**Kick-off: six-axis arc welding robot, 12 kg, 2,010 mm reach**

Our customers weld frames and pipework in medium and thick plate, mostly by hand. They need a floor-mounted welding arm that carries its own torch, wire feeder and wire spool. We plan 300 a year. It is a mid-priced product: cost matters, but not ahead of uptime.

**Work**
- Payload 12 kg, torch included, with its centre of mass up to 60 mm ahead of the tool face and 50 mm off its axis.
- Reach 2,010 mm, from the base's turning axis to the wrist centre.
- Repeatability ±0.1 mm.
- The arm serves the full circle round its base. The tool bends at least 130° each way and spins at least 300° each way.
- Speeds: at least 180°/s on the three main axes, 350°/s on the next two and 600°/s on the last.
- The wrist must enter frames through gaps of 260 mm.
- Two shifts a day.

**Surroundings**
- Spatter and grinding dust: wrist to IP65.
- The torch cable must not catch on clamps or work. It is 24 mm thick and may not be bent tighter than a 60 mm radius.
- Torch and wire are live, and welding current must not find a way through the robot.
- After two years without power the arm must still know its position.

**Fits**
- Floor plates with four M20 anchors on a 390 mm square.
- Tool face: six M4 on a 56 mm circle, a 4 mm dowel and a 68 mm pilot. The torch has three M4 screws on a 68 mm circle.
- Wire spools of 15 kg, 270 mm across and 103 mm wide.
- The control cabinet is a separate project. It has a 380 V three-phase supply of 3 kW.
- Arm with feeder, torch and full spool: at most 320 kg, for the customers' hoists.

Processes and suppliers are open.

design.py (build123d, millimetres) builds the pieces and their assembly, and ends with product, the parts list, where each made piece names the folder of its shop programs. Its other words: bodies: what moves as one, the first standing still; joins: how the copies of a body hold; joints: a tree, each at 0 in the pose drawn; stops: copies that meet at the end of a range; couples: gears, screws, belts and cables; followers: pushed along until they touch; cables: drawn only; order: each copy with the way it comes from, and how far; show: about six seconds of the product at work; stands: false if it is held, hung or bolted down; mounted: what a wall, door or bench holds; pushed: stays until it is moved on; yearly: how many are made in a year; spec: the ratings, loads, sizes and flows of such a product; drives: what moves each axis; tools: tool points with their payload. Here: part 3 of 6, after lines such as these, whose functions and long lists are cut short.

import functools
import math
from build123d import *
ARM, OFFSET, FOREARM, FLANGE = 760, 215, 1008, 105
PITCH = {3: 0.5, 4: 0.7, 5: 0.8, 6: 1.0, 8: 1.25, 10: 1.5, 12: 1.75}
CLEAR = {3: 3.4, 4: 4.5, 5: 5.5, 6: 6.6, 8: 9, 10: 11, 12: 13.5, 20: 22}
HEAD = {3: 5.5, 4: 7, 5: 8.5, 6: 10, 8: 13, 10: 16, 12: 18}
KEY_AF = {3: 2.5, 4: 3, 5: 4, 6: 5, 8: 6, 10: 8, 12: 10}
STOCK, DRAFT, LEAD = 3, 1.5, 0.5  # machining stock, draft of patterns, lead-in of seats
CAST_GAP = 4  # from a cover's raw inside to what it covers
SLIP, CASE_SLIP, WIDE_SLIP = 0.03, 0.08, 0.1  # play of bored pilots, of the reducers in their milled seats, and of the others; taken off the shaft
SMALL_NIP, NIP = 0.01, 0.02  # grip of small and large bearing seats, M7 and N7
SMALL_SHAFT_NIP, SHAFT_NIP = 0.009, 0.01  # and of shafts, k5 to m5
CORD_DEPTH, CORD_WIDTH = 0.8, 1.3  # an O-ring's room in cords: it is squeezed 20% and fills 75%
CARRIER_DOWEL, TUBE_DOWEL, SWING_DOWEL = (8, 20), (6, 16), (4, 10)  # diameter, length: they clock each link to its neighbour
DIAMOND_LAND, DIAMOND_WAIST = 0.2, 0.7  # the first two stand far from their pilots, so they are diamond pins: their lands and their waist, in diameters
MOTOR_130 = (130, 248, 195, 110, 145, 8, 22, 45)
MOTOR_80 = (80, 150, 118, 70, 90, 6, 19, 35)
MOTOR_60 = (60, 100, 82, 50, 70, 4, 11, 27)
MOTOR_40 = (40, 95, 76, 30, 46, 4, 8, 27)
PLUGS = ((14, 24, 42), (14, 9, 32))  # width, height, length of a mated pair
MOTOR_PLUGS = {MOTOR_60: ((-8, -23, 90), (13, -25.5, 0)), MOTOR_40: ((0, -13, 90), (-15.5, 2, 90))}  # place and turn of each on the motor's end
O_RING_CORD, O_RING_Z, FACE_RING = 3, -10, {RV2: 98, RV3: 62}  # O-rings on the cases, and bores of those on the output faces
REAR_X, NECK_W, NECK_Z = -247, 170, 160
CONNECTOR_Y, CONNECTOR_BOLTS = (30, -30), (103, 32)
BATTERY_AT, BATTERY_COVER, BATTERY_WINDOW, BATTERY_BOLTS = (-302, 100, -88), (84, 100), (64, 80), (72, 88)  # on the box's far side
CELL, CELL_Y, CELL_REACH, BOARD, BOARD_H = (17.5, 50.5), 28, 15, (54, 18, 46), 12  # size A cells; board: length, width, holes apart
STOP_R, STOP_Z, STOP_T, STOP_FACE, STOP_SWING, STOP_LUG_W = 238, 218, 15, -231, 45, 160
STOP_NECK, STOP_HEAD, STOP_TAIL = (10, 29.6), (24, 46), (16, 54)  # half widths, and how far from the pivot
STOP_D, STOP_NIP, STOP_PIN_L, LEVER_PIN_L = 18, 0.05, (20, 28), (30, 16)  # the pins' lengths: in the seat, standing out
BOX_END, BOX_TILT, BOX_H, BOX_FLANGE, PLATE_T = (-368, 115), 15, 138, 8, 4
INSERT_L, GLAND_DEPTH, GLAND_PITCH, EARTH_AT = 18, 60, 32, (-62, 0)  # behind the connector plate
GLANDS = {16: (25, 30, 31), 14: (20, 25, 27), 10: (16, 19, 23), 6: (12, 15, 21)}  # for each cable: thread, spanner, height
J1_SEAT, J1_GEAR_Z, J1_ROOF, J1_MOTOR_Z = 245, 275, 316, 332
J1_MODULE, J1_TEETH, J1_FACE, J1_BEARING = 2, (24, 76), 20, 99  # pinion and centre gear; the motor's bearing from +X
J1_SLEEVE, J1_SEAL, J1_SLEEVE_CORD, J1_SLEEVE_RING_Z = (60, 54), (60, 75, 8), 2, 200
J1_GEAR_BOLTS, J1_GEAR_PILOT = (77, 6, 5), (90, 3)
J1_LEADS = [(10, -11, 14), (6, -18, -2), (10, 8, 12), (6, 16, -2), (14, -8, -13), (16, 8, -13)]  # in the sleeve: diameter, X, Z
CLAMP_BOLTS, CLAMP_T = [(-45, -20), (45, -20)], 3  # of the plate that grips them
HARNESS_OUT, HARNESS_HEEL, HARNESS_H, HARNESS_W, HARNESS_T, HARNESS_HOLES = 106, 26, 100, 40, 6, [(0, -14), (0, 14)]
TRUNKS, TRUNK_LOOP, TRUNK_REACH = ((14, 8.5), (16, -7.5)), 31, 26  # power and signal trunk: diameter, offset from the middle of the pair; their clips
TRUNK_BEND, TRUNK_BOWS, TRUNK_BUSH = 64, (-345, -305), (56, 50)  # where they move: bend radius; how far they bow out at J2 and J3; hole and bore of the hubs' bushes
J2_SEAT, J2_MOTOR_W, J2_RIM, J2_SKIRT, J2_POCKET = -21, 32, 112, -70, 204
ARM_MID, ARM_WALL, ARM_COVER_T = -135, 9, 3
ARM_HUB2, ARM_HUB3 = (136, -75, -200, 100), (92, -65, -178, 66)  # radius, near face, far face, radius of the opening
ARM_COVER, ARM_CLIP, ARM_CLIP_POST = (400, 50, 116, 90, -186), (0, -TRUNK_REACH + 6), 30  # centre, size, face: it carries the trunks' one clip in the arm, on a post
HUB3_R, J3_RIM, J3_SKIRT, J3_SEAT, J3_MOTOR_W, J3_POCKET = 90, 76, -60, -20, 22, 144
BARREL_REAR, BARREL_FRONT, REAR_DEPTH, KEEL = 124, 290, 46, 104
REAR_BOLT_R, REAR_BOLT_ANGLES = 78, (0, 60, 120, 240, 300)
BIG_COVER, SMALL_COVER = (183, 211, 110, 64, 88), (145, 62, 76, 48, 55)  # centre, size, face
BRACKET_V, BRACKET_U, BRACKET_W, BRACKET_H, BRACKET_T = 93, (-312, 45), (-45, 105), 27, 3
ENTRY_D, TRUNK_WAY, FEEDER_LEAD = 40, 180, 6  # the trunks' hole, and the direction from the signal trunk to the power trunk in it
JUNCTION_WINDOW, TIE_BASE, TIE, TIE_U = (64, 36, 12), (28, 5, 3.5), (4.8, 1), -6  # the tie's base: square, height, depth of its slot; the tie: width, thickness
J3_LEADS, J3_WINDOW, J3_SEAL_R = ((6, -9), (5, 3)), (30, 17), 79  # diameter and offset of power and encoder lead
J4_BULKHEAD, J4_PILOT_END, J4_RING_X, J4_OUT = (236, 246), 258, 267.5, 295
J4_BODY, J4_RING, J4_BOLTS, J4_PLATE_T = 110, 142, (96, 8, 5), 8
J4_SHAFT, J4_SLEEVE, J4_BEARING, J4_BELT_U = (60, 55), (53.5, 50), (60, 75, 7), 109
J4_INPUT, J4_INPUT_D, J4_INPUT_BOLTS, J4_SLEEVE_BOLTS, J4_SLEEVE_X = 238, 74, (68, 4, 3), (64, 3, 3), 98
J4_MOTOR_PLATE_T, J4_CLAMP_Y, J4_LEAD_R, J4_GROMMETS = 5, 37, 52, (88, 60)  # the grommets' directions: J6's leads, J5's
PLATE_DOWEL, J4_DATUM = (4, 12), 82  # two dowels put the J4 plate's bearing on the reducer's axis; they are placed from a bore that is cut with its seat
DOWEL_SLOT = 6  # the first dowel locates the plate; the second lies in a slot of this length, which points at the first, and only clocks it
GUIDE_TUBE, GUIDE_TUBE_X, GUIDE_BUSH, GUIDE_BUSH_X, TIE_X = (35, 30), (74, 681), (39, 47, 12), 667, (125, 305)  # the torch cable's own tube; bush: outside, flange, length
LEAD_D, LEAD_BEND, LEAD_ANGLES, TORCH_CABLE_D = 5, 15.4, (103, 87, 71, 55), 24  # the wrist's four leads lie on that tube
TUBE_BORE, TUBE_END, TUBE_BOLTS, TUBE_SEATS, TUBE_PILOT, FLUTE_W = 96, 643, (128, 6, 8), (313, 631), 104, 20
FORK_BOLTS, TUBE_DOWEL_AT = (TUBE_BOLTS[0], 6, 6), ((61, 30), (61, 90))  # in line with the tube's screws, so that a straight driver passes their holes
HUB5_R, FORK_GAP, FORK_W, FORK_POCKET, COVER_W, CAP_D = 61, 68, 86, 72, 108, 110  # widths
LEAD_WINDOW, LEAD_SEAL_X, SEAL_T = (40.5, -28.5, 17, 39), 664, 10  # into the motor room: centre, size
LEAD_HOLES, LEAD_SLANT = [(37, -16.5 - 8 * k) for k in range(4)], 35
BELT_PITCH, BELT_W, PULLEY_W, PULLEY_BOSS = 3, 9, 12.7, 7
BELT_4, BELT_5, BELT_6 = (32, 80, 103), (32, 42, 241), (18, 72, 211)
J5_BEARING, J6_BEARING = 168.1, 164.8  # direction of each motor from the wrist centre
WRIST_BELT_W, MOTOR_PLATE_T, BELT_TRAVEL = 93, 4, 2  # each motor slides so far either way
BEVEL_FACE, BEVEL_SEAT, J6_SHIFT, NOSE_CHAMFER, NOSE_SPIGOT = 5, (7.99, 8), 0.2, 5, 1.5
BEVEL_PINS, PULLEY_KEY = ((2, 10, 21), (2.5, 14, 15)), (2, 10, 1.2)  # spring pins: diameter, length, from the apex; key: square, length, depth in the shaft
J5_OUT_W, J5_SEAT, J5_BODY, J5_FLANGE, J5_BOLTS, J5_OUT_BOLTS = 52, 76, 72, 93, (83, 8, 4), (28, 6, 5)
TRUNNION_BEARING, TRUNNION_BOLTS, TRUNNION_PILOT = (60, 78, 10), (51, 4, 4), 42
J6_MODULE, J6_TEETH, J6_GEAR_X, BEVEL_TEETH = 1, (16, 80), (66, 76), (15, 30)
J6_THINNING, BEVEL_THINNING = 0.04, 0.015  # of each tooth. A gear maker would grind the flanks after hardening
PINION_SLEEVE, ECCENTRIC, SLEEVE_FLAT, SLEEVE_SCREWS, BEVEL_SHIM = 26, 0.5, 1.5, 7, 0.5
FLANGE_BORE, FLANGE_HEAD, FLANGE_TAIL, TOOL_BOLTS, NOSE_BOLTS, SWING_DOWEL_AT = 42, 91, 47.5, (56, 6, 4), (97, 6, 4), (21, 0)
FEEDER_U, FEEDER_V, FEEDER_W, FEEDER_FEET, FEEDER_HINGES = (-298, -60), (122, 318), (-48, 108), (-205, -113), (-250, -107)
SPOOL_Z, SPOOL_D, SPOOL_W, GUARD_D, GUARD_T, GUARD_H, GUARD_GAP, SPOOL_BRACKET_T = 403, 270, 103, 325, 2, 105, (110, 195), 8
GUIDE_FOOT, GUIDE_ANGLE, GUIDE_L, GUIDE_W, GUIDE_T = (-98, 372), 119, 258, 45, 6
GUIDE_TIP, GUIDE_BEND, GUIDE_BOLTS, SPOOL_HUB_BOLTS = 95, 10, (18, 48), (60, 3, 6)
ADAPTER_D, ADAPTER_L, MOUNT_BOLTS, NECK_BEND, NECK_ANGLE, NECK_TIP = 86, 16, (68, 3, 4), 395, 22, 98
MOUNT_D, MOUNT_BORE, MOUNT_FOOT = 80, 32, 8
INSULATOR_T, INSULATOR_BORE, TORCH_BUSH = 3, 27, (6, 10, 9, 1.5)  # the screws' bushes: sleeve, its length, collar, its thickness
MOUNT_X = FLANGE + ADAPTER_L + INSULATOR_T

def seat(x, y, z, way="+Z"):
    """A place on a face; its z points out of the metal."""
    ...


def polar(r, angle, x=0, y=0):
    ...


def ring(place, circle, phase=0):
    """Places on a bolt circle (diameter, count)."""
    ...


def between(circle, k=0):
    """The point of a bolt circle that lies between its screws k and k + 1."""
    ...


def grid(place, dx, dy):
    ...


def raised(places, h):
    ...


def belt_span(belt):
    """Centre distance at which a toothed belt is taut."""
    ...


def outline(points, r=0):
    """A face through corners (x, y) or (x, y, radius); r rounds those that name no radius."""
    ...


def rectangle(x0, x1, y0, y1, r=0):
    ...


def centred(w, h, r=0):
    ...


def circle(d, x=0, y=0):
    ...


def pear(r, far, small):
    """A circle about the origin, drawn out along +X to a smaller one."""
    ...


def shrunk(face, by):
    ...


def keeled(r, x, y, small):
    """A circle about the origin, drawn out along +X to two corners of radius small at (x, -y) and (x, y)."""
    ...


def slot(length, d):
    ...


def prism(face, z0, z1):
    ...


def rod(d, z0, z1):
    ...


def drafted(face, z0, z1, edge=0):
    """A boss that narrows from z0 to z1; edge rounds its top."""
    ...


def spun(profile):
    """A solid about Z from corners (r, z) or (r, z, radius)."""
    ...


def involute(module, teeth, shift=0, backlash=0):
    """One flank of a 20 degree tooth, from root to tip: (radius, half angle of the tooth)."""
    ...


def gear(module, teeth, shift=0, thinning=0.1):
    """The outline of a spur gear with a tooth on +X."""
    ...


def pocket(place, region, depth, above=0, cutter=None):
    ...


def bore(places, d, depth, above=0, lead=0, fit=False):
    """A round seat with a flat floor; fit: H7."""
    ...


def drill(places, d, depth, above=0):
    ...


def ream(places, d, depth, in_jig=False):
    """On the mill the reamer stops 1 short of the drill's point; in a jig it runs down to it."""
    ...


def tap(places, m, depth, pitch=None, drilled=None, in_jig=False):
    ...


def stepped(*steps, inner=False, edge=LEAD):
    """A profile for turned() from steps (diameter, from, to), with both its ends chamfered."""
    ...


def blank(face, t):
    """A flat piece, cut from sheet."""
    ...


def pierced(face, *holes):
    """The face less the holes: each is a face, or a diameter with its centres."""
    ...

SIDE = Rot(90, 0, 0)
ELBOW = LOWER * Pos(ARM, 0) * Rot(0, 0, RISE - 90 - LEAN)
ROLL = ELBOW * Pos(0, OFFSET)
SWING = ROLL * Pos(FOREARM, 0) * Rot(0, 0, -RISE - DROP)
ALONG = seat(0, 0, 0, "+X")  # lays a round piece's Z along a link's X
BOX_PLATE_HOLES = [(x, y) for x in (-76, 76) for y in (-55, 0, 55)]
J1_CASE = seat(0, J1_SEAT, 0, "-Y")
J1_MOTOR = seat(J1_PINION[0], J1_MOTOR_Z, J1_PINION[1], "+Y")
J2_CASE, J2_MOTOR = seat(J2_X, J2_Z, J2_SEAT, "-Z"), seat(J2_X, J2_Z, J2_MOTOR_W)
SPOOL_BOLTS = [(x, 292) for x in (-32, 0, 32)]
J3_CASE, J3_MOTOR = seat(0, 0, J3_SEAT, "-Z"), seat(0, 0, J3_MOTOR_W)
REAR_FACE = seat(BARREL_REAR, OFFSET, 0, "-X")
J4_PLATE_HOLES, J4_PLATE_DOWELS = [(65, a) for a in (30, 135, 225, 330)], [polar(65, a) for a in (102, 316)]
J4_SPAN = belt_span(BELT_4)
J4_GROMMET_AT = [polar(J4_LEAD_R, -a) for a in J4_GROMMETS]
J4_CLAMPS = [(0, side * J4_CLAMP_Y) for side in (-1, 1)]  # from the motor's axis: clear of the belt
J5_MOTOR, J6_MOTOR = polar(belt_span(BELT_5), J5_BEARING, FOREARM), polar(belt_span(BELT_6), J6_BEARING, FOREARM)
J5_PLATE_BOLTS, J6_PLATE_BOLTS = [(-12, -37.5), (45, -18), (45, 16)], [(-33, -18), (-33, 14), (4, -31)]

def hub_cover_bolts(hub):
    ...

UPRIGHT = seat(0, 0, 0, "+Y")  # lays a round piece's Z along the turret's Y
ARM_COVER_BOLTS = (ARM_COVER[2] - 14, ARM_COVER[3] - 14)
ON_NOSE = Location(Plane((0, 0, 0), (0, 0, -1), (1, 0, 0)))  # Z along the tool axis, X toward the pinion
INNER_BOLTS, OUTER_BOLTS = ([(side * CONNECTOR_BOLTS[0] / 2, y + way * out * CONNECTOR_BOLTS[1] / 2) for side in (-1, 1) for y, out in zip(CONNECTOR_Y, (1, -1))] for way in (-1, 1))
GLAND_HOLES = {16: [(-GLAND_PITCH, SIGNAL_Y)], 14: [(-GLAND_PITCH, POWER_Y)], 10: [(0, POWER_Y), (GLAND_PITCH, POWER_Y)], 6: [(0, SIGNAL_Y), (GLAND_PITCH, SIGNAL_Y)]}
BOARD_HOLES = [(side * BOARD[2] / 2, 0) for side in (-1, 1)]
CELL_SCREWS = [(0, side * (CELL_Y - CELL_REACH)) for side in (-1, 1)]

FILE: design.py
def make_connector_plate():
    cut_outs = [Pos(0, y) * centred(82, 35, 2) for y in CONNECTOR_Y]  # size 16 B bulkhead housings
    with BuildPart() as plate:
        blank(pierced(centred(NECK_W - 3, BOX_H - 2, 5), (CLEAR[5], BOX_PLATE_HOLES), (CLEAR[4], OUTER_BOLTS), *cut_outs), PLATE_T)
        tap([seat(*p, PLATE_T) for p in (*INNER_BOLTS, EARTH_AT)], 4, PLATE_T + 1.5)
    return plate.part


def make_battery_cover():  # brings the cells and their board out with it
    with BuildPart() as cover:
        blank(pierced(centred(*BATTERY_COVER, 6), (CLEAR[4], grid(Pos(), *BATTERY_BOLTS))), PLATE_T)
        drill([seat(*p, PLATE_T) for p in BOARD_HOLES], CLEAR[3], PLATE_T + 1)
        tap([seat(*p, PLATE_T) for p in CELL_SCREWS], 4, PLATE_T + 1.5)
    return cover.part


def make_clamp_plate():  # its grommet makes all six cables fast to the turret, clear of the standing sleeve
    with BuildPart() as plate:
        blank(pierced(outline([(-53, -32), (53, -32), (53, -5), (24, 36), (-24, 36), (-53, -5)], 8), circle(J1_SLEEVE[1]), (CLEAR[5], CLAMP_BOLTS)), CLAMP_T)
    return plate.part


def make_bevel_shim():  # picked from 0.3 to 0.7 in steps of 0.05, each 0.016 of backlash
    with BuildPart() as shim:
        blank(pierced(circle(TRUNNION_BEARING[0] - 0.5), circle(TRUNNION_PILOT + 0.3), (CLEAR[4], ring(Pos(), TRUNNION_BOLTS, 45))), BEVEL_SHIM)
    return shim.part


def make_gland_plate():  # takes the pull and twist of the harness off the connectors, and comes out with them
    (x, low), (_, high) = min(OUTER_BOLTS), max(OUTER_BOLTS)
    with BuildPart() as plate:
        blank(pierced(rectangle(x - 6.5, 6.5 - x, low - 6.5, high + 6.5, 6), (CLEAR[4], OUTER_BOLTS)), PLATE_T)
        for d, points in GLAND_HOLES.items():
            tap([seat(*p, 0, "-Z") for p in points], GLANDS[d][0], PLATE_T + 3, pitch=1.5)
    return plate.part


# Two seals of soft silicone, drawn free: their windows squeeze them by 10% across. A knife slit opens each hole, so that leads go in with their plugs on; it is not drawn
def seal_blank(high, wide):
    return centred(high + 1.8, wide + 1.8, 6.9)


LEAD_WAYS = [Pos(*p, SEAL_T / 2) * Rot(LEAD_SLANT, 0, 0) for p in LEAD_HOLES]


def make_lead_seal():  # shuts the wrist's motor room
    with BuildPart() as seal:
        blank(Pos(*LEAD_WINDOW[:2]) * seal_blank(*LEAD_WINDOW[2:]), SEAL_T)
        drill(raised(LEAD_WAYS, 8), LEAD_D, 16)
    return seal.part


def make_elbow_seal():  # shuts the junction's room off from the J3 motor's open pocket
    with BuildPart() as seal:
        blank(seal_blank(*J3_WINDOW), SEAL_T)
        for d, x in J3_LEADS:
            drill(seat(x, 0, SEAL_T), d, SEAL_T + 1)
    return seal.part


def make_swinging_stop():
    """Knocked over, it turns an upright flank of its head to the turret's pin; the heavier tail brings it back."""
    (neck, root), (head, top), (tail, end) = STOP_NECK, STOP_HEAD, STOP_TAIL
    corner = root + (head - neck) / math.tan(math.radians(STOP_SWING))
    side = [(head, -top, 1.5), (head, -corner, 1), (neck, -root, 2), (neck, -20, 6), (20, -8, 15), (20, 8, 15), (tail, 20, 10), (tail, end, 6)]
    with BuildPart() as stop:
        blank(outline(side + [(-x, y, r) for x, y, r in side[::-1]]), STOP_T)
        ream(seat(0, 0, STOP_T), STOP_D, STOP_T + 1)
    return stop.part


def hub_cover(hub):
    with BuildPart() as cover:
        blank(pierced(circle(2 * hub[3] + 28), circle(TRUNK_BUSH[0]), (CLEAR[5], ring(Pos(), hub_cover_bolts(hub)))), ARM_COVER_T)
    return cover.part


def make_shoulder_hub_cover():
    return hub_cover(ARM_HUB2)


def make_elbow_hub_cover():
    return hub_cover(ARM_HUB3)


def make_arm_cover():
    with BuildPart() as cover:
        blank(pierced(centred(*ARM_COVER[2:4], 7), (CLEAR[5], [*grid(Pos(), *ARM_COVER_BOLTS), ARM_CLIP])), ARM_COVER_T)
    return cover.part


def access_cover(cover):
    with BuildPart() as lid:
        blank(pierced(centred(*cover[2:4], 6), (CLEAR[4], grid(Pos(), cover[2] - 13, cover[3] - 13))), 2)
    return lid.part


def make_barrel_cover():
    return access_cover(BIG_COVER)


def make_junction_cover():
    return access_cover(SMALL_COVER)


def motor_plate(edges, motor, bolts):
    with BuildPart() as plate:
        blank(pierced(rectangle(*edges, 5), circle(motor[3] + 0.4), *[Pos(*p) * slot(CLEAR[4] + 2 * BELT_TRAVEL, CLEAR[4]) for p in bolts]), MOTOR_PLATE_T)
        tap(ring(seat(0, 0, MOTOR_PLATE_T), (motor[4], 4), 45), motor[5], MOTOR_PLATE_T + 1.5)
    return plate.part


def make_j4_motor_plate():  # slides on the J4 plate
    half, ear, top = MOTOR_60[0] / 2, J4_CLAMP_Y + 8, seat(0, 0, J4_MOTOR_PLATE_T)
    side = [(half, half, 6), (8, half, 3), (8, ear, 6), (-8, ear, 6), (-8, half, 3), (-half, half, 6)]
    with BuildPart() as plate:
        blank(pierced(outline(side + [(-x, -y, r) for x, y, r in side]), circle(MOTOR_60[3] + 0.4)), J4_MOTOR_PLATE_T)
        tap(ring(top, (MOTOR_60[4], 4), 45), MOTOR_60[5], J4_MOTOR_PLATE_T + 1.5)
        tap([top * Pos(*p) for p in J4_CLAMPS], 5, J4_MOTOR_PLATE_T + 2)
    return plate.part


def make_j5_motor_plate():
    return motor_plate((-33, 52, -43.5, 31.5), MOTOR_60, J5_PLATE_BOLTS)


def make_j6_motor_plate():
    return motor_plate((-40, 24, -37.5, 24), MOTOR_40, J6_PLATE_BOLTS)


def make_j4_plate():
    top, motor = seat(0, 0, J4_PLATE_T), seat(-J4_SPAN, 0, J4_PLATE_T)
    edge = Rot(0, 0, 180) * keeled(71, KEEL - 16, 28, 11 - CAST_GAP)
    bosses = (12 + 2 * CAST_GAP, [polar(REAR_BOLT_R, a) for a in REAR_BOLT_ANGLES])  # of the rear cover
    slits = [Rot(0, 0, -a) * rectangle(J4_LEAD_R, REAR_BOLT_R, -3, 3) for a in J4_GROMMETS]  # the leads are laid in from the rim, with their plugs on
    locating, clocking = J4_PLATE_DOWELS
    toward = math.degrees(math.atan2(locating[1] - clocking[1], locating[0] - clocking[0]))
    with BuildPart() as plate:
        blank(pierced(edge, circle(J4_BEARING[1] - 4), Pos(-J4_SPAN, 0) * slot(16 + 2 * BELT_TRAVEL, 16), (15, J4_GROMMET_AT), bosses, *slits), J4_PLATE_T)
        ream(top * Pos(*locating), PLATE_DOWEL[0], J4_PLATE_T + 0.5)
        pocket(top * Pos(*clocking) * Rot(0, 0, toward), slot(DOWEL_SLOT, PLATE_DOWEL[0] + SLIP), J4_PLATE_T + 0.5, cutter=3)
        bore(top, J4_BEARING[1] - NIP, J4_BEARING[2], lead=0.3, fit=True)
        drill([top * Pos(*polar(*p)) for p in J4_PLATE_HOLES], CLEAR[4], J4_PLATE_T + 1)
        for p in J4_CLAMPS:  # slots to tension the belt
            pocket(motor * Pos(*p), slot(CLEAR[5] + 2 * BELT_TRAVEL, CLEAR[5]), J4_PLATE_T + 0.5, cutter=4)
    return plate.part


def bent_section(points, t, r):
    """The section of a sheet that is bent to the left at each inner point; the points are the corners of its outer face."""
    edge = [Vector(*p) for p in points]
    left = [Vector(0, 0, 1).cross(b - a).normalized() for a, b in zip(edge, edge[1:])]
    inner = [p + (a + b) / (1 + a.dot(b)) * t for p, a, b in zip(edge, left[:1] + left, left + left[-1:])]
    corners = [[(p.X, p.Y, radius if 0 < k < len(edge) - 1 else 0) for k, p in enumerate(side)] for side, radius in ((edge, r + t), (inner, r))]
    return outline(corners[0] + corners[1][::-1])


FEEDER_BUSH = 11  # collar of the insulating bushes
BRACKET_HOLES = [(u, -w) for u in (-25, 25) for w in (-25, 45)]
FEEDER_HOLES = [(u, -w) for u in FEEDER_FEET for w in (-22, 62)]
BRACKET_EYES = [(BRACKET_U[0] + 13.5 + 15 * k, 17, 5 if k % 2 == 0 else 11) for k in range(23)]  # along, height, diameter
FEEDER_TIES = [u for u, _, _ in BRACKET_EYES[21:0:-8]]  # the eyes by which the feeder's lead is tied, clear of the lower arm's lugs
FEEDER_LEAD_WAY = (BRACKET_V + BRACKET_H - FEEDER_LEAD / 2, BRACKET_W[0] - FEEDER_LEAD / 2)  # along the top edge of the far flange


def make_feeder_bracket():
    (u0, u1), (far, near), t = BRACKET_U, BRACKET_W, BRACKET_T
    with BuildPart() as bracket:
        add(ALONG * prism(bent_section([(-near, BRACKET_H), (-near, 0), (-far, 0), (-far, BRACKET_H)], t, t), u0, u1))
        add([Pos(*p) * rod(CLEAR[6], -1, t + 1) for p in BRACKET_HOLES] + [Pos(*p) * rod(FEEDER_BUSH + 0.5, -1, t + 1) for p in FEEDER_HOLES], mode=Mode.SUBTRACT)
        add([seat(u, 0, h, "+Y") * rod(d, -near - 1, 1 - far) for u, h, d in BRACKET_EYES], mode=Mode.SUBTRACT)
    return bracket.part


HARNESS_CLIP = (-8, HARNESS_H - 14)


def make_harness_bracket():
    t = HARNESS_T
    with BuildPart() as bracket:
        add(ALONG * prism(bent_section([(-HARNESS_HEEL, 0), (HARNESS_OUT, 0), (HARNESS_OUT, HARNESS_H)], t, t), -HARNESS_W / 2, HARNESS_W / 2))
        add([Pos(*p) * rod(CLEAR[6], -1, t + 1) for p in HARNESS_HOLES], mode=Mode.SUBTRACT)
        tap(seat(HARNESS_CLIP[0], HARNESS_OUT, HARNESS_CLIP[1], "+Y"), 5, t + 2)
    return bracket.part


GUIDE = Pos(*GUIDE_FOOT) * Rot(0, 0, GUIDE_ANGLE)


def make_guide_arm():
    t = GUIDE_T
    with BuildPart() as arm:
        add(seat(0, 0, 0, "-Y") * prism(bent_section([(0, 0), (GUIDE_L, 0), (GUIDE_L, GUIDE_TIP)], t, GUIDE_BEND), -GUIDE_W / 2, GUIDE_W / 2))
        add([Pos(x, 0) * rod(CLEAR[6], -1, t + 1) for x in GUIDE_BOLTS], mode=Mode.SUBTRACT)
        tap(seat(GUIDE_L, 0, GUIDE_TIP - 18, "+X"), 10, t + 2, pitch=1)
    return arm.part


def make_spool_bracket():
    edge = outline([(50, 277, 6), (50, 420, 40), (10, 452, 30), (-140, 432, 10), (-118, 372, 12), (-50, 335, 25), (-50, 277, 6)])
    with BuildPart() as bracket:
        blank(pierced(edge, (CLEAR[10], SPOOL_BOLTS)), SPOOL_BRACKET_T)
        drill(ring(seat(0, SPOOL_Z, SPOOL_BRACKET_T), SPOOL_HUB_BOLTS, 90), CLEAR[6], SPOOL_BRACKET_T + 1)
        tap([GUIDE * seat(x, 0, SPOOL_BRACKET_T) for x in GUIDE_BOLTS], 6, SPOOL_BRACKET_T + 2)
    return bracket.part


def make_guard_back():
    with BuildPart() as back:
        blank(pierced(circle(GUARD_D), (20, [(x, y - SPOOL_Z) for x, y in SPOOL_BOLTS]), (CLEAR[6], ring(Pos(), SPOOL_HUB_BOLTS, 90))), GUARD_T)
    return back.part


GUARD_R, GUARD_WRAP = GUARD_D / 2 - 2, 360 - GUARD_GAP[1] + GUARD_GAP[0]


def make_guard_band():
    with BuildPart() as band:
        revolve(Rot(90, 0, 0) * rectangle(GUARD_R - GUARD_T, GUARD_R, 0, GUARD_H), Axis.Z, GUARD_WRAP)
    return band.part


def make_battery_board():
    with BuildPart() as board:
        blank(pierced(centred(*BOARD[:2]), (3.2, BOARD_HOLES)), 1.6)
    return board.part


# ======== Bought: motors. The flange's face is z = 0, the shaft points up, the plugs lie toward -Y ========
def motor_plugs(motor):
    """Where the power and the encoder lead leave: (distance from the axis, z)."""
    square, length, body = motor[:3]
    return (round(0.645 * square), -body + round(0.26 * square)), (round(0.86 * square), -length + round(0.3 * square))


def motor_flange(motor):
    return round(motor[0] / 10) + 2


def motor_case(motor):
    square, _, body, pilot, pcd, m, shaft, _ = motor
    flange, relief = motor_flange(motor), pcd / 2 - HEAD[m] / 2 - (2 if square > 60 else 0.1)
    spigot = (pilot - SLIP * (2 if motor == MOTOR_130 else 1)) / 2  # the large seat is milled
    with BuildPart() as case:
        add(prism(outline([polar(r, a + 90 * k) for k in range(4) for r, a in ((square / 2 / math.cos(math.radians(40)), 40), (square / 2 / math.cos(math.radians(40)), 50))], 1), -body, 0))
        add(spun([(0, 0), (spigot, 0), (spigot, square / 26 - LEAD), (pilot / 2 - LEAD, square / 26), (0, square / 26)]))
        add([p * rod(CLEAR[m], -flange, 0) for p in ring(Pos(), (pcd, 4), 45)], mode=Mode.SUBTRACT)
        add([Rot(0, 0, 45 + 90 * k) * prism(rectangle(relief, pcd, -30, 30), -body, -flange) for k in range(4)], mode=Mode.SUBTRACT)
        if square > 60:
            (r, z), d = motor_plugs(motor)[0], round(square / 5)
            add([seat(0, 0, z - 0.7 * d, "-Y") * rod(d, square / 2 - 1, r + d / 2), Pos(0, -r) * rod(0.7 * d, z - 0.7 * d, z)])
        add([rod(shaft + 8.1 * (square > 60) + 0.1 * (square <= 60), -body, 9), rod(0.55 * square + 1, -0.72 * body, -0.14 * body), rod(0.7 * square, -body, -0.76 * body)], mode=Mode.SUBTRACT)
    return case.part


def motor_rotor(motor):
    square, _, body, *_, shaft, out = motor
    with BuildPart() as rotor:
        add([rod(0.55 * square, -0.72 * body + 0.2, -0.14 * body - 0.2), rod(0.6 * square, -0.8 * body, -0.77 * body), rod(shaft, -body - 4, -0.5 * body), rod(0.3 * square, -body - 6, -body - 4)])
        add(spun([(0, -0.5 * body), (shaft / 2 - 0.005, -0.5 * body), (shaft / 2 - 0.005, out - LEAD), (shaft / 2 - LEAD, out), (0, out)]))
        if square > 60:  # shoulder, DIN 6885 key 6 x 6, tapped end
            add([rod(shaft + 8, -0.5 * body, 8), seat(0, 0, (out + 8) / 2, "+X") * Rot(0, 0, 90) * prism(slot(out - 14, 5.98), 0, shaft / 2 + 2.5)])
            add(rod(6, out - 18, out), mode=Mode.SUBTRACT)
        else:
            add(prism(rectangle(-9, 9, shaft / 2 - 0.5, 9), out - 14, out), mode=Mode.SUBTRACT)
    return rotor.part


def motor_brake(motor):
    square, _, body, *_, shaft, _ = motor
    return rod(0.7 * square, -body, -0.8 * body - 0.3).cut(rod(shaft + 2, -body, 0))


def small_plugs(motor):
    """The rear faces of a small motor's power and encoder plug; they lie within its square, and pass its window with it."""
    return [(x, y, -motor[1]) for x, y, _ in MOTOR_PLUGS[motor]]


def motor_encoder(motor):
    square, length, body = motor[:3]
    with BuildPart() as cap:
        if square > 60:  # J3's is eight-sided; the large one is drawn out toward its socket, and has a round lid
            case, lid = (outline([polar(0.51 * square, 22.5 + 45 * k) for k in range(8)], 5), 0) if motor == MOTOR_80 else (Rot(0, 0, -90) * pear(0.44 * square, 0.38 * square, 0.12 * square), 6)
            extrude(Pos(0, 0, lid - length) * case, length - body - lid, dir=(0, 0, 1))
            fillet(cap.faces().sort_by(Axis.Z)[0].edges(), 3)
            if lid:
                add(spun([(0, -length), (0.39 * square, -length, 4), (0.39 * square, lid + 1 - length), (0, lid + 1 - length)]))
            (r, z), d = motor_plugs(motor)[1], round(square / 7.5)
            add([seat(0, 0, z - d, "-Y") * rod(d, 0.4 * square, r + d / 2), Pos(0, -r) * rod(0.7 * d, z - d, z)])
        else:
            add(spun([(0, -length), (0.44 * square, -length, square / 20), (0.44 * square, -body), (0, -body)]))
        add([rod(0.3 * square + 2, -body - 7, -body), rod(0.7 * square, -length + 3, -body - 11)], mode=Mode.SUBTRACT)
        if square <= 60:
            add([Pos(x, y, -length) * Rot(0, 0, turn) * prism(centred(*size[:2], 1), 0, length - body - 8) for (x, y, turn), size in zip(MOTOR_PLUGS[motor], PLUGS)])
    return cap.part


# ======== Bought: reducers. A cycloidal one sits on z = 0 with its output face up ========
def cycloidal_case(rv):
    flange, t, body, back, out, face, bolts, _ = rv
    r, g, i = (body - CASE_SLIP) / 2, body / 2 - CORD_DEPTH * O_RING_CORD, face / 2 + 0.05
    with BuildPart() as case:
        add(spun([(i, -back), (r - 1, -back), (r, 1 - back), (r, O_RING_Z - 2), (g, O_RING_Z - 2), (g, O_RING_Z + 2), (r, O_RING_Z + 2), (r, 0), (flange / 2, 0), (flange / 2, t), (r, t),
                  (r, out - 7), (r - 1, out - 6), (i, out - 6), (i, t + 8), (i + 5, t + 8), (i + 5, -3), (i, -3)]))
        add([p * rod(CLEAR[bolts[2]], 0, t) for p in ring(Pos(), bolts)], mode=Mode.SUBTRACT)
    return case.part


def cycloidal_carrier(rv, hollow, outlets=()):
    _, t, _, back, out, face, _, bolts = rv
    r = (face - WIDE_SLIP) / 2
    with BuildPart() as carrier:
        add(spun([(0, -back), (r, -back), (r, -2.95), (r + 5, -2.95), (r + 5, t + 7.95), (r, t + 7.95), (r, out - LEAD), (r - LEAD, out), (0, out)]))
        add([rod(*h) for h in hollow] + [p * rod(bolts[2], out - 2 * bolts[2], out) for p in ring(Pos(), bolts)], mode=Mode.SUBTRACT)
        add([Pos(*between(bolts), out) * dowel(CARRIER_DOWEL, 1)] + [Pos(*between(bolts, k)) * rod(8, -back, out) for k in outlets], mode=Mode.SUBTRACT)
    return carrier.part


def make_j1_centre_shaft():
    top = J1_SEAT - J1_GEAR_Z - J1_GEAR_PILOT[1]
    with BuildPart() as shaft:
        add([rod(J1_GEAR_PILOT[0] - SLIP, top, -12), rod(96, -12, -6), rod(82, -6, 8)])
        add([rod(J1_SLEEVE[0] + 4, top, 8)] + [p * rod(5, top, top + 12) for p in ring(Pos(), J1_GEAR_BOLTS)], mode=Mode.SUBTRACT)
    return shaft.part


def input_gear(motor, gap):
    """The reducer's input gear, bored for a motor whose flange lies gap behind the seat."""
    shaft, end = motor[6], motor[7] - gap
    with BuildPart() as pinion:
        add([rod(shaft + 16, 8 - gap, end + 1), rod(shaft + 6, end + 1, end + 9), prism(gear(1.5, 18), end + 9, end + 24)])
        add([rod(shaft, -gap, end + 1), prism(rectangle(0, shaft / 2 + 2.8, -3, 3), -gap, end + 1), rod(CLEAR[6], end, end + 24), rod(11, end + 11, end + 24)], mode=Mode.SUBTRACT)
    return pinion.part


def make_j4_reducer_housing():
    rear, r = J4_BULKHEAD[1], (J4_BODY - WIDE_SLIP) / 2
    with BuildPart() as housing:
        add(spun([(38.55, rear), (r - LEAD, rear), (r, rear + LEAD), (r, 267), (50, 267), (50, 272), (54, 276), (50, 280), (50, 286), (42.05, 286), (42.05, 252), (38.55, 252)]))
        add([p * rod(5, rear, rear + 12) for p in ring(Pos(), J4_BOLTS, 22.5)], mode=Mode.SUBTRACT)
    return housing.part


def make_j4_reducer_output():
    r, hole = (J4_RING - WIDE_SLIP) / 2, J4_SLEEVE[0] / 2 + SLIP
    with BuildPart() as output:
        add(spun([(50.05, J4_RING_X), (r, J4_RING_X), (r, J4_OUT - LEAD), (r - LEAD, J4_OUT), (hole, J4_OUT), (hole, 287), (41, 287), (41, 256), (41.8, 256), (41.8, 286.5), (50.05, 286.5), (50.05, 280), (54.05, 276), (50.05, 272)]))
        add([p * rod(CLEAR[8], J4_RING_X, J4_OUT) for p in ring(Pos(), TUBE_BOLTS)] + [p * rod(3, J4_OUT - 7, J4_OUT) for p in ring(Pos(), J4_SLEEVE_BOLTS)], mode=Mode.SUBTRACT)
        add(Pos(*polar(*TUBE_DOWEL_AT[0]), J4_OUT) * dowel(TUBE_DOWEL, 1), mode=Mode.SUBTRACT)
    return output.part


def make_j4_wave_generator():
    with BuildPart() as generator:
        add([rod(77, J4_INPUT - 1.5, 252.1), rod(81.8, 252.1, 264), rod(66, 264, 286.9)])
        add([rod(J4_SHAFT[1], 230, 290), rod(J4_INPUT_D, 230, J4_INPUT)] + [p * rod(3, J4_INPUT, J4_INPUT + 8) for p in ring(Pos(), J4_INPUT_BOLTS, 45)], mode=Mode.SUBTRACT)
    return generator.part


def make_j5_reducer_housing():
    r = J5_BODY / 2 - SLIP / 2
    with BuildPart() as housing:
        add(spun([(27.05, 55), (r - LEAD, 55), (r, 55.5), (r, J5_SEAT), (J5_FLANGE / 2, J5_SEAT), (J5_FLANGE / 2, J5_SEAT + 5), (26, J5_SEAT + 5), (24, 85), (6.55, 85), (6.55, 78), (26.05, 78), (26.05, 63), (27.05, 63), (30.05, 60), (27.05, 57)]))
        add([p * rod(CLEAR[4], J5_SEAT, J5_SEAT + 5) for p in ring(Pos(), J5_BOLTS, 22.5)], mode=Mode.SUBTRACT)
    return housing.part


def make_j5_reducer_output():
    r = 27 - SLIP / 2
    with BuildPart() as output:
        add(spun([(0, J5_OUT_W), (r - LEAD, J5_OUT_W), (r, J5_OUT_W + LEAD), (r, 57), (30, 60), (r, 62.95), (26, 62.95), (26, 77), (25.2, 77), (25.2, 62), (0, 62)]))
        add([p * rod(5, J5_OUT_W, J5_OUT_W + 8) for p in ring(Pos(), J5_OUT_BOLTS)] + [Pos(*SWING_DOWEL_AT, J5_OUT_W) * dowel(SWING_DOWEL, 1)], mode=Mode.SUBTRACT)
    return output.part


def make_j5_wave_generator():
    end = WRIST_BELT_W + PULLEY_W / 2
    with BuildPart() as generator:
        add([rod(50.2, 69, 77.9), rod(13, 62.1, FORK_W), rod(9.99, FORK_W, end)])
        add(prism(rectangle(-9, 9, 4.5, 9), FORK_W + 2, end), mode=Mode.SUBTRACT)
    return generator.part


# ======== Bought: belts, pulleys and bevel gears ========
def belt_line(belt):
    r1, r2 = (n * BELT_PITCH / (2 * math.pi) for n in belt[:2])
    span = belt_span(belt)
    a = math.asin((r1 - r2) / span)
    return r1, r2, span, a, span * math.cos(a)


def toothed_belt(belt):
    """The motor's pulley turns about the origin, the driven one on +X."""
    r1, r2, span, a, run = belt_line(belt)
    wrap = r2 * (math.pi - 2 * a)

    def at(s, h):
        if s < run:
            return (r1 + h) * math.sin(a) + s * math.cos(a), (r1 + h) * math.cos(a) - s * math.sin(a)
        if s < run + wrap:
            return polar(r2 + h, 90 - math.degrees(a + (s - run) / r2), span)
        if (s := s - run - wrap) < run:
            return span + (r2 + h) * math.sin(a) - s * math.cos(a), -(r2 + h) * math.cos(a) - s * math.sin(a)
        return polar(r1 + h, math.degrees(a - (s - run) / r1) - 90)

    teeth = [at((k + 0.5) * BELT_PITCH + u, h) for k in range(belt[2]) for u, h in ((-0.95, -0.36), (-0.5, -1.5), (0.5, -1.5), (0.95, -0.36))]
    p, q = at(0, 0.8), at(run, 0.8)
    back = [Edge.make_line(p, q), Edge.make_three_point_arc(q, (span + r2 + 0.8, 0), (q[0], -q[1])), Edge.make_line((q[0], -q[1]), (p[0], -p[1])), Edge.make_three_point_arc((p[0], -p[1]), (-r1 - 0.8, 0), p)]
    return prism(Face(Wire(back), [Wire.make_polygon(teeth)]), -BELT_W / 2, BELT_W / 2)


def pulley_sizes(belt, which, bore_d):
    """Radius over the teeth, size of the set screw and its length."""
    r = belt[which] * BELT_PITCH / (2 * math.pi) - 0.38
    m = 3 if r - bore_d / 2 < 6 else 4
    return r, m, max(n for n in (3, 4, 5, 6, 8) if n <= r - 0.9 - bore_d / 2)


def keyed(belt, which):
    return (belt, which) == (BELT_6, 1)

def pulley(belt, which, bore_d):
    """With a small boss toward the drive (-Z) and a tapped hole along +Y. Only the motor's pulley has flanges: the belt slides sideways onto the driven one."""
    r1, r2, _, a, run = belt_line(belt)
    (r, m, _), n, half = pulley_sizes(belt, which, bore_d), belt[which], PULLEY_W / 2
    first = 90 - math.degrees(a + ((BELT_PITCH / 2 - run) / r2 if which else BELT_PITCH / 2 / r1))
    teeth = [polar(r + h, first + 360 * k / n + math.degrees(u / (r + 0.38))) for k in range(n) for u, h in ((-1.08, 0), (-0.68, -1.28), (0.68, -1.28), (1.08, 0))]
    with BuildPart() as wheel:
        add([prism(outline(teeth), -half, half), rod(bore_d + 3, -PULLEY_BOSS, -half)])
        if not which:
            add([rod(2 * r + 4, -half, 1.2 - half), rod(2 * r + 4, half - 1.2, half)])
        add([rod(bore_d, -PULLEY_BOSS, half), UPRIGHT * rod(m, 0, r + 1)], mode=Mode.SUBTRACT)
        if keyed(belt, which):
            add(prism(rectangle(-PULLEY_KEY[0] / 2, PULLEY_KEY[0] / 2, 0, bore_d / 2 + 1), -PULLEY_BOSS, half), mode=Mode.SUBTRACT)
    return wheel.part


def bevel_gear(which, bore_d, hub_d, hub_end, phase, pin_way):
    """Straight teeth, module 1; the cones' apex is the origin and the hub points up, cross-drilled for its pin."""
    n, mate = BEVEL_TEETH[which], BEVEL_TEETH[1 - which]
    cone, reach = math.atan2(n, mate), math.hypot(n, mate) / 2
    virtual, near = n / math.cos(cone), 1 - BEVEL_FACE / reach

    def back(h, f=1):  # a point of the back cone, h above the pitch line
        return f * (n / 2 + h * math.cos(cone)), f * (mate / 2 - h * math.sin(cone))

    flank = [(back(r - virtual / 2), a / math.cos(cone)) for r, a in involute(1, virtual, 0, BEVEL_THINNING)]
    rim = [polar(r / z, phase + 360 * k / n + side * math.degrees(a)) for k in range(n) for side in (-1, 1) for (r, z), a in flank[::-side]]
    teeth = Solid.make_loft([Wire.make_polygon([(x * z, y * z, z) for x, y in rim]) for z in (0.4 * mate / 2, mate / 2 + 4)], ruled=True)
    heel, toe = back(-2.2), back(-1.6, near)
    with BuildPart() as wheel:
        add(teeth & spun([(0, toe[1]), toe, back(1.1, near), back(1.1), heel, (0, heel[1])]))
        add(rod(hub_d, heel[1] - 0.5, hub_end))
        add([rod(bore_d, 0, hub_end), seat(0, 0, BEVEL_PINS[which][2], pin_way) * rod(BEVEL_PINS[which][0], -hub_d, hub_d)], mode=Mode.SUBTRACT)
    return wheel.part


# ======== Bought: bearings, seals and small parts ========
def inner_ring(size):
    d, outer, w = size
    r, mid = d / 2, (d + outer) / 4
    return spun([(r + 0.3, 0), (mid - (outer - d) / 12, 0), (mid - (outer - d) / 12, w / 4), (mid + 0.3, w / 2), (mid - (outer - d) / 12, 3 * w / 4), (mid - (outer - d) / 12, w), (r + 0.3, w), (r, w - 0.3), (r, 0.3)])


def outer_ring(size):
    d, outer, w = size
    r, mid = outer / 2, (d + outer) / 4
    return spun([(mid + (outer - d) / 12, 0), (r - 0.3, 0), (r, 0.3), (r, w - 0.3), (r - 0.3, w), (mid + (outer - d) / 12, w), (mid + (outer - d) / 12, 3 * w / 4), (mid + 0.33, w / 2), (mid + (outer - d) / 12, w / 4)])


def shaft_seal(size):
    r, outer, w = size[0] / 2, size[1] / 2 + 0.12, size[2]
    return spun([(outer, 0), (outer, w), (r + 1, w), (r + 1, w / 2), (r - 0.3, w / 3), (r + 1.5, 1), (r + 2.5, w - 2), (outer - 1.5, w - 2), (outer - 1.5, 0)])


def o_ring(bore_d, cord):
    return Solid.make_torus((bore_d + cord) / 2, cord / 2)


def shaft_ring(d, cord):
    """An O-ring on the floor of its groove, in a shaft that fills the bore d."""
    return o_ring(d - 2 * CORD_DEPTH * cord, cord)


def face_ring(place, bore_d, cord):
    return place * Pos(0, 0, -CORD_DEPTH * cord / 2) * o_ring(bore_d, cord)


def tube(outer, inner, length):
    return rod(outer, 0, length).cut(rod(inner, 0, length))


def dowel(size, spare=0):
    """Half in each of two pieces."""
    return rod(size[0], -size[1] / 2 - spare, size[1] / 2 + spare)


def diamond_pin(size):
    """The round half is pressed in. The head, along +Z, bears on two lands toward Y and is relieved toward X, where the pilot lies."""
    (d, length), land, waist = size, DIAMOND_LAND * size[0] / 2, DIAMOND_WAIST * size[0] / 2
    shank, head, end = (d + SHAFT_NIP) / 2, (d - SLIP) / 2, length / 2
    side = [(land, -d / 2), (waist, 0), (land, d / 2)]
    with BuildPart() as pin:
        add(spun([(0, -end), (shank - LEAD, -end), (shank, LEAD - end), (shank, 0), (head, 0), (head, end - LEAD), (head - LEAD, end), (0, end)]))
        add(prism(circle(2 * d).cut(outline(side + [(-x, -y) for x, y in side])).face(), 0, end), mode=Mode.SUBTRACT)
    return pin.part


def hexagon(af, z0, z1):
    return prism(outline([polar(af / math.sqrt(3), 60 * k) for k in range(6)]), z0, z1)


def socket(af, top, depth):
    return hexagon(af, top - depth, top)


@functools.cache
def cap_screw(m, length):
    r, tip = HEAD[m] / 2, 0.6 * PITCH[m]
    return spun([(0, -length), (m / 2 - tip, -length), (m / 2, tip - length), (m / 2, 0), (r, 0), (r, 0.9 * m), (r - 0.1 * m, m), (0, m)]).cut(socket(KEY_AF[m], m, 0.55 * m))


@functools.cache
def set_screw(m, length):
    return spun([(0, -length), (m / 2 - 0.35, -length), (m / 2, 0.35 - length), (m / 2, 0), (0, 0)]).cut(socket(m / 2, 0, length / 2))


def make_grease_plug():
    return rod(10, -8, 0).fuse(rod(14, 0, 3)).cut(socket(5, 3, 5))


def buffer(d, height, m, floor):
    hole, head = m / 2 + 0.3, HEAD[m] / 2 + 0.5
    return spun([(hole, 0), (d / 2, 0), (d / 2, height, 3), (head, height), (head, floor), (hole, floor)])


def stud_buffer(d, height, m, stud):
    return spun([(0, -stud), (m / 2, -stud), (m / 2, 0), (d / 2, 0), (d / 2, height, 2), (0, height)])


def bush(hole, bore_d, length, lip=4, wall=None):
    """Rubber, 0.6 over its hole; in a thin wall it has a barb behind."""
    r = hole / 2 + 0.3
    foot = [(r + 0.7, -wall - 0.3), (r, -wall - 0.3)] if wall else [(r, 1.5 - length)]
    return spun([(bore_d / 2, -length), (hole / 2 - 0.8, -length), *foot, (r, 0), (hole / 2 + lip, 0), (hole / 2 + lip, 3, 1.5), (bore_d / 2, 3, 1)])


def gripping(hole, length, wall, cables, lip=4):
    """A slit grommet with a hole for each cable (diameter, centre)."""
    return bush(hole, hole - 6, length, lip, wall).fuse(rod(hole - 3, -length, 3)).cut(*[Pos(u, -v) * rod(d, -length - 1, 4) for d, (u, v) in cables])


def make_entry_grommet():
    return gripping(ENTRY_D, 12, 9, [(d, polar(side, TRUNK_WAY)) for d, side in TRUNKS])


def make_clamp_grommet():
    return gripping(J1_SLEEVE[1], 10, CLAMP_T, [(d, (x, z)) for d, x, z in J1_LEADS], lip=3)


def make_lead_grommet():
    return gripping(15, J4_PLATE_T, None, [(LEAD_D, (0, side * (LEAD_D + 0.4) / 2)) for side in (-1, 1)], lip=1.5)


def make_guide_tube():
    (outer, inner), (rear, front) = GUIDE_TUBE, GUIDE_TUBE_X
    return spun([(d / 2, z) for d, z in stepped((outer, rear, front), edge=0.8) + stepped((inner, rear, front), inner=True, edge=1)[::-1]])


def make_guide_bush():
    (outer, flange, length), r = GUIDE_BUSH, GUIDE_TUBE[0] / 2 + 0.1
    return spun([(r + 0.5, -2), (flange / 2, -2), (flange / 2, 0), (outer / 2 + 0.02, 0), (outer / 2 + 0.02, length - 3), (outer / 2 - 0.5, length - 2), (r, length - 2), (r, -1.5)])


def make_lead_tie():
    """Round the guide tube and the four leads on its +X side."""
    r = GUIDE_TUBE[0] / 2
    return prism(pear(r + 1, 3, r + 3.3) - pear(r, 3, r + 2.3), -2.4, 2.4)


def make_feeder_tie():
    """Through an eye of the feeder bracket, round the flange's edge and the lead behind it."""
    (width, t), y0, y1, z0, z1 = TIE, -BRACKET_W[0] - BRACKET_T, FEEDER_LEAD - BRACKET_W[0], BRACKET_H - FEEDER_LEAD, BRACKET_H
    r = FEEDER_LEAD / 2 - 0.1
    outer = outline([(y0 - t, z0 - t, t), (y1 + t, z0 - t, r + t), (y1 + t, z1 + t, r + t), (y0 - t, z1 + t, t)])
    return ALONG * prism(outer - outline([(y0, z0), (y1, z0, r), (y1, z1, r), (y0, z1)]), -width / 2, width / 2)


def make_flange_grommet():
    """Its mouth flares at the torch cable's least bend radius."""
    r, throat, length, flare = FLANGE_BORE / 2, TORCH_CABLE_D / 2 + 0.5, FLANGE - FLANGE_TAIL, 28
    bend = 2.5 * TORCH_CABLE_D
    mouth = revolve(Plane.XZ * (rectangle(0, r, -flare, 3) - circle(2 * bend, throat + bend, -flare)), Axis.Z, mode=Mode.PRIVATE)
    return bush(FLANGE_BORE, 2 * throat, length, lip=2).cut(mouth).solid()


def cable_gland(d):
    m, af, height = GLANDS[d]
    return spun([(0, -7), (m / 2, -7), (m / 2, 0), (af / 2 - 1, 0), (af / 2 - 1, height, 3), (0, height)]).fuse(hexagon(af, 0, 6), hexagon(af, 9, height - 6)).cut(rod(d, -8, height + 1))


def make_earth_lug():
    return tube(8.5, 4.3, 0.8).fuse(prism(rectangle(-2, 2, -10, -3), 0, 0.8), seat(0, -7.8, 2.5, "-Y") * rod(4.9, 0, 10.5))


def spring_pin(d, length, _):
    return Pos(0, 0, -length / 2) * tube(d + 0.04, 0.6 * d, length)


def p_clip(d, reach, m):
    """Its screw stands on the origin and its loop lies along Y, reach toward -X."""
    loop_at = Pos(-reach, 0, d / 2 + 1.5) * UPRIGHT
    return (loop_at * rod(d + 3, -6, 6)).fuse(prism(rectangle(-reach, 6, -6, 6), 0, 2)).cut(loop_at * rod(d, -7, 7), rod(CLEAR[m], -1, 3))


def make_sealing_cap():
    return rod(TRUNNION_PILOT + 0.5, 0, 4).cut(rod(TRUNNION_PILOT - 3, 1.2, 4))


def base_connector(columns, rows, pin):
    with BuildPart() as housing:
        add([prism(centred(113, 43, 4), 0, 4), prism(centred(93, 41, 5), 4, 29), prism(centred(80, 34, 2), -INSERT_L, 0)])
        add([prism(centred(84, 34, 3), 16, 29)] + [p * rod(CLEAR[4], 0, 4) for p in grid(Pos(), *CONNECTOR_BOLTS)], mode=Mode.SUBTRACT)
        with BuildSketch(Plane.XY.offset(16)):
            with GridLocations(60 / (columns - 1), 22 / (rows - 1), columns, rows):
                Circle(pin / 2)
        extrude(amount=10)
        lever = outline([(-7, 8, 3), (7, 8, 3), (9, 32, 3), (16, 38, 2), (13, 43, 2), (-1, 38, 4)])
        add([ALONG * prism(lever, x, x + 1.4) for x in (-47.8, 46.4)] + [seat(0, 12, 38.5, "+X") * rod(5, -47, 47)])
    return housing.part


# The wrist's harness meets the main one in four in-line couplings, tied to the inside of the elbow's small cover
def plug_nose(size):
    """A cut corner keys it."""
    x, y = size[0] / 2 - 1, size[1] / 2 - 1
    return prism(outline([(-x, -y), (x, -y), (x, y - 1.5), (x - 1.5, y), (-x, y)]), -6, size[2] / 2)


def coupling_socket(size):
    return prism(centred(*size[:2]), -size[2] / 2, 4).cut(plug_nose(size))


def coupling_plug(size):
    return plug_nose(size).fuse(prism(centred(size[0] - 0.6, size[1] - 0.6, 1), size[2] / 2 - 4, size[2] / 2))


def make_tie_base():
    (side, height, depth), (width, t) = TIE_BASE, TIE
    return prism(centred(side, side, 2), -height, 0).cut(prism(centred(width + 0.4, side + 2), -depth, t + 0.3 - depth))


def make_coupling_tie():
    (side, height, depth), (width, t) = TIE_BASE, TIE
    half, low = side / 2, -height - PLUGS[0][1] - PLUGS[1][1]
    return prism(rectangle(-half - t, half + t, low - t, t - depth, t) - rectangle(-half, half, low, -depth), -width / 2, width / 2)


def hexagon_nut(af, m, length):
    """A nut, or a standoff that is tapped through."""
    return hexagon(af, 0, length).cut(rod(m, 0, length))


# ======== Bought: wire feeder, in the elbow's frame ========
FEED_ROLLS = [(u, OFFSET + side * 20.6) for u in (-205, -150) for side in (-1, 1)]
FEEDER_OUTLINE = outline([(FEEDER_U[0], FEEDER_V[0], 26), (FEEDER_U[1], FEEDER_V[0], 22), (FEEDER_U[1], FEEDER_V[1], 20), (FEEDER_U[0], FEEDER_V[1], 26)])
DOOR_HINGES = [seat(u, FEEDER_V[1] + 4, FEEDER_W[1] - 32, "+X") for u in FEEDER_HINGES]
DOOR_CATCH = seat(sum(FEEDER_U) / 2, FEEDER_V[0] + 3, FEEDER_W[1] - 34, "+Y")
FEEDER_DRIVE_BOLTS = grid(seat(-177, 220, FEEDER_W[0], "-Z"), 146, 86)


def make_feeder_case():
    far, near = FEEDER_W
    with BuildPart() as case:
        add(prism(shrunk(FEEDER_OUTLINE, 1), far, near - 26))
        add(prism(shrunk(FEEDER_OUTLINE, 3), far + 2, near), mode=Mode.SUBTRACT)
        add([seat(u, FEEDER_V[0], -y, "+Y") * rod(20, 0, 16).cut(rod(8, 0, 14)) & prism(FEEDER_OUTLINE, far, near - 26) for u, y in FEEDER_HOLES])
        add([seat(u, FEEDER_V[0], -y, "+Y") * rod(8, 0, 14) for u, y in FEEDER_HOLES], mode=Mode.SUBTRACT)
        add([p * rod(*size) for p in DOOR_HINGES for size in ((12, -14, -5), (5, -5, 5), (12, 5, 14))] + [DOOR_CATCH * rod(6, -1, 1)])
        add([p * rod(CLEAR[5], -2, 0) for p in FEEDER_DRIVE_BOLTS], mode=Mode.SUBTRACT)
        rear, front = FEEDER_U[0] + 2, FEEDER_U[1] - 2
        add([seat(rear, 260, 40, "-X") * rod(14, 0, 20), seat(rear, 272, 10, "-X") * rod(24, 0, 9), seat(rear, OFFSET + 6, 0, "-X") * rod(28, 0, 14), seat(rear, 160, 40, "-X") * rod(7, 0, 36)])  # gas, control, wire, current
        add(seat(front, OFFSET, 0, "+X") * rod(44, 0, 6))  # torch socket
        add(seat(0, OFFSET, 0, "+X") * rod(4, rear - 20, front + 10), mode=Mode.SUBTRACT)
    return case.part


def make_feeder_door():
    near = FEEDER_W[1]
    with BuildPart() as door:
        add(drafted(FEEDER_OUTLINE, near - 26, near, edge=9))
        add(drafted(shrunk(FEEDER_OUTLINE, 2.5), near - 27, near - 2, edge=6.5), mode=Mode.SUBTRACT)
        add([p * prism(outline([(-4.8, -4.8, 4), (4.8, -4.8, 4), (4.8, 3, 4), (-4.8, 16)]), -4.95, 4.95) for p in DOOR_HINGES])
        add([DOOR_CATCH * prism(rectangle(-11, 11, -14, 7, 2), 0.05, 1.6), DOOR_CATCH * prism(rectangle(-11, 11, -14, -8.5, 2), -1, 1.6)])  # tongue that snaps over the catch
        add([p * rod(5.06, -6, 6) for p in DOOR_HINGES] + [DOOR_CATCH * rod(6.06, 0, 2)], mode=Mode.SUBTRACT)
    return door.part


def make_feeder_drive():
    with BuildPart() as drive:
        add(prism(rectangle(-262, -92, 165, 275, 12), FEEDER_W[0] + 2, -10))
        add([Pos(*p) * spun([(0, -11), (8, -11), (8, -9), (20, -9), (20, -0.7), (19.4, 0), (20, 0.7), (20, 6), (11, 6), (11, 13), (0, 13)]) for p in FEED_ROLLS])
        add([seat(u, OFFSET, 0, "+X") * rod(12, 0, length).cut(rod(2, 0, length)) for u, length in ((FEEDER_U[0] + 3, 68), (-184, 13), (-128, 65))])  # wire guides
        add([prism(rectangle(u, u + 9, OFFSET - 8, OFFSET + 8), -10, -4) for u in (-250, -182, -112)])
        add([prism(rectangle(u - 26, u + 26, 258, 270, 4), -10, 12) for u in (-205, -150)] + [seat(u, 268, 2, "+Y") * rod(18, 0, 36) for u in (-220, -135)])  # pressure arms and their knobs
        add([p * rod(5, -14, -2) for p in FEEDER_DRIVE_BOLTS], mode=Mode.SUBTRACT)
    return drive.part


# ======== Bought: spool and its hub, from the guard's back ========
SPOOL_START = 10


def make_spool_spindle():
    with BuildPart() as spindle:
        add([rod(80, 0, 8), rod(24, 8, 100), rod(30, 100, 104)])
        add([p * rod(6, 0, 8) for p in ring(Pos(), SPOOL_HUB_BOLTS, 90)], mode=Mode.SUBTRACT)
    return spindle.part


def make_spool_hub():
    end = SPOOL_START + SPOOL_W
    with BuildPart() as hub:
        add([rod(100, 8.05, SPOOL_START), rod(51.5, SPOOL_START, end - 1), rod(36, end - 1, end + 22), Pos(44.5, 0) * rod(9, SPOOL_START, SPOOL_START + 12)])
        add([rod(24.1, 0, 99.95), rod(31, 99.95, 105)], mode=Mode.SUBTRACT)
    return hub.part


def make_spool_nut():
    end = SPOOL_START + SPOOL_W
    with BuildPart() as nut:
        add(prism(outline([(*polar(39 if k % 2 == 0 else 25, 30 * k), 5 if k % 2 == 0 else 14) for k in range(12)]), end, end + 12))
        add(rod(48, end + 12, end + 20))
        add(rod(36, end, end + 20), mode=Mode.SUBTRACT)
    return nut.part


def make_spool():
    r, a, b = SPOOL_D / 2, SPOOL_START, SPOOL_START + SPOOL_W
    return spun([(26, a), (r, a, 1.5), (r, a + 5), (70, a + 5), (70, b - 5), (r, b - 5), (r, b, 1.5), (26, b)]).cut(Pos(44.5, 0) * rod(10, a, a + 15))


def make_wire_coil():
    return Pos(0, 0, SPOOL_START + 5) * tube(SPOOL_D - 12, 140, SPOOL_W - 10)


def make_wire_guide():
    """The wire is live back to the spool: it runs in a ceramic liner, in a nylon body, and touches no metal of the robot."""
    return rod(10, -GUIDE_T, 0).fuse(prism(outline([polar(10, 60 * k) for k in range(6)]), 0, 7), rod(12, 7, 18)).cut(rod(6, -GUIDE_T, 18))


def make_guide_liner():
    mouth = -GUIDE_T - 6
    return spun([(3.5, mouth), (4.2, mouth), (4.2, -GUIDE_T), (3, -GUIDE_T), (3, 18), (1.5, 18), (1.5, mouth + 5, 6)])


# ======== Bought: torch, along the tool axis ========
TORCH_TIP = Pos(0, 0, NECK_BEND) * Rot(0, -NECK_ANGLE, 0)


def make_torch_mount():
    start, r, floor, wide = MOUNT_X, MOUNT_BORE / 2, MOUNT_X + MOUNT_FOOT, TORCH_BUSH[2] + 0.6
    with BuildPart() as mount:
        add(spun([(r, start), (MOUNT_D / 2, start), (39, start + 3), (38.5, 196, 2), (36, 200), (30, 200), (30, 204), (30.4, 238), (29.4, 239), (30.4, 240), (30.5, 250, 2), (21, 255), (20, 264), (6, 264), (6, 150), (r, 150)]))
        with PolarLocations(MOUNT_BOLTS[0] / 2, MOUNT_BOLTS[1], 30):  # each screw's hole, its way in, and a window over its seat
            add([rod(TORCH_BUSH[0] + 0.2, start, floor), rod(7.6, floor, 201), Pos(wide / 2, 0) * prism(slot(2 * wide, wide), floor, floor + 16)], mode=Mode.SUBTRACT)
    return mount.part


def make_torch_bush():
    sleeve, length, collar, t = TORCH_BUSH
    return spun([(2.1, -length), (sleeve / 2, -length), (sleeve / 2, 0), (collar / 2, 0), (collar / 2, t), (2.1, t)])


def make_torch_nut():
    return spun([(9, 264), (24, 264, 2), (26, 272), (25.7, 287), (24.7, 288), (25.7, 289), (25.5, 296, 2), (22, 301), (9, 301)])


def make_torch_neck():
    r = 60
    run = r * math.tan(math.radians(NECK_ANGLE / 2))
    with BuildPart() as neck:
        add(Pos(0, 0, 264) * tube(18, 6, NECK_BEND - run - 264))
        add(Solid.revolve(Pos(0, 0, NECK_BEND - run) * pierced(circle(18), circle(6)), NECK_ANGLE, Axis((-r, 0, NECK_BEND - run), (0, -1, 0))))
        add(TORCH_TIP * Pos(0, 0, run) * tube(18, 6, 40 - run))
    return neck.part


def make_gas_diffuser():
    return rod(13, 40, 68).cut(rod(6, 40, 68), *[seat(0, 0, 54, way) * rod(2.5, -8, 8) for way in ("+X", "+Y")])


def make_contact_tip():
    return spun([(0.65, 60), (3, 60), (3, 68), (4, 68), (4, 88), (2.5, NECK_TIP - 2), (0.65, NECK_TIP - 2)])


def make_gas_nozzle():
    return spun([(9, 24), (10.5, 24), (11.5, 28), (11.5, 84), (10, NECK_TIP), (8, NECK_TIP), (9, 84)])


# ======== Where the drives lie ========
J1_REDUCER, J2_REDUCER, J3_REDUCER = SIDE * J1_CASE, SIDE * J2_CASE, ELBOW * J3_CASE
J1_WHEEL = SIDE * seat(0, J1_GEAR_Z, 0, "+Y") * Rot(0, 0, -J1_BEARING)
J1_SHAFT = SIDE * J1_MOTOR * Rot(0, 0, 180 - J1_BEARING + 180 / J1_TEETH[0])
J1_DRIVER = J1_SHAFT * Pos(0, 0, -58)
J2_GAP, J3_GAP = J2_MOTOR_W - J2_SEAT, J3_MOTOR_W - J3_SEAT
ROLLER, TOOL, FLANGED = ROLL * ALONG, SWING * ALONG, SWING * ON_NOSE
HUB5, NEAR_HUB, FAR_HUB = ROLL * Pos(FOREARM, 0), ROLL * seat(FOREARM, 0, COVER_W), ROLL * seat(FOREARM, 0, -COVER_W, "-Z")
J4_MOUNT = ELBOW * REAR_FACE * Pos(-J4_SPAN, 0)
J4_FLANGE = J4_MOUNT * Pos(0, 0, -J4_MOTOR_PLATE_T)
J5_MOUNT, J6_MOUNT = ROLL * seat(*J5_MOTOR, FORK_POCKET), ROLL * seat(*J6_MOTOR, -FORK_POCKET, "-Z")
J4_TURN, J5_TURN, J6_TURN = Rot(0, 0, 90), Rot(0, 0, J5_BEARING - 180), Rot(0, 0, 180 - J6_BEARING)
BELTS = {4: J4_MOUNT * Pos(0, 0, BARREL_REAR - J4_BELT_U), 5: J5_MOUNT * J5_TURN * Pos(0, 0, WRIST_BELT_W - FORK_POCKET), 6: J6_MOUNT * J6_TURN * Pos(0, 0, WRIST_BELT_W - FORK_POCKET)}
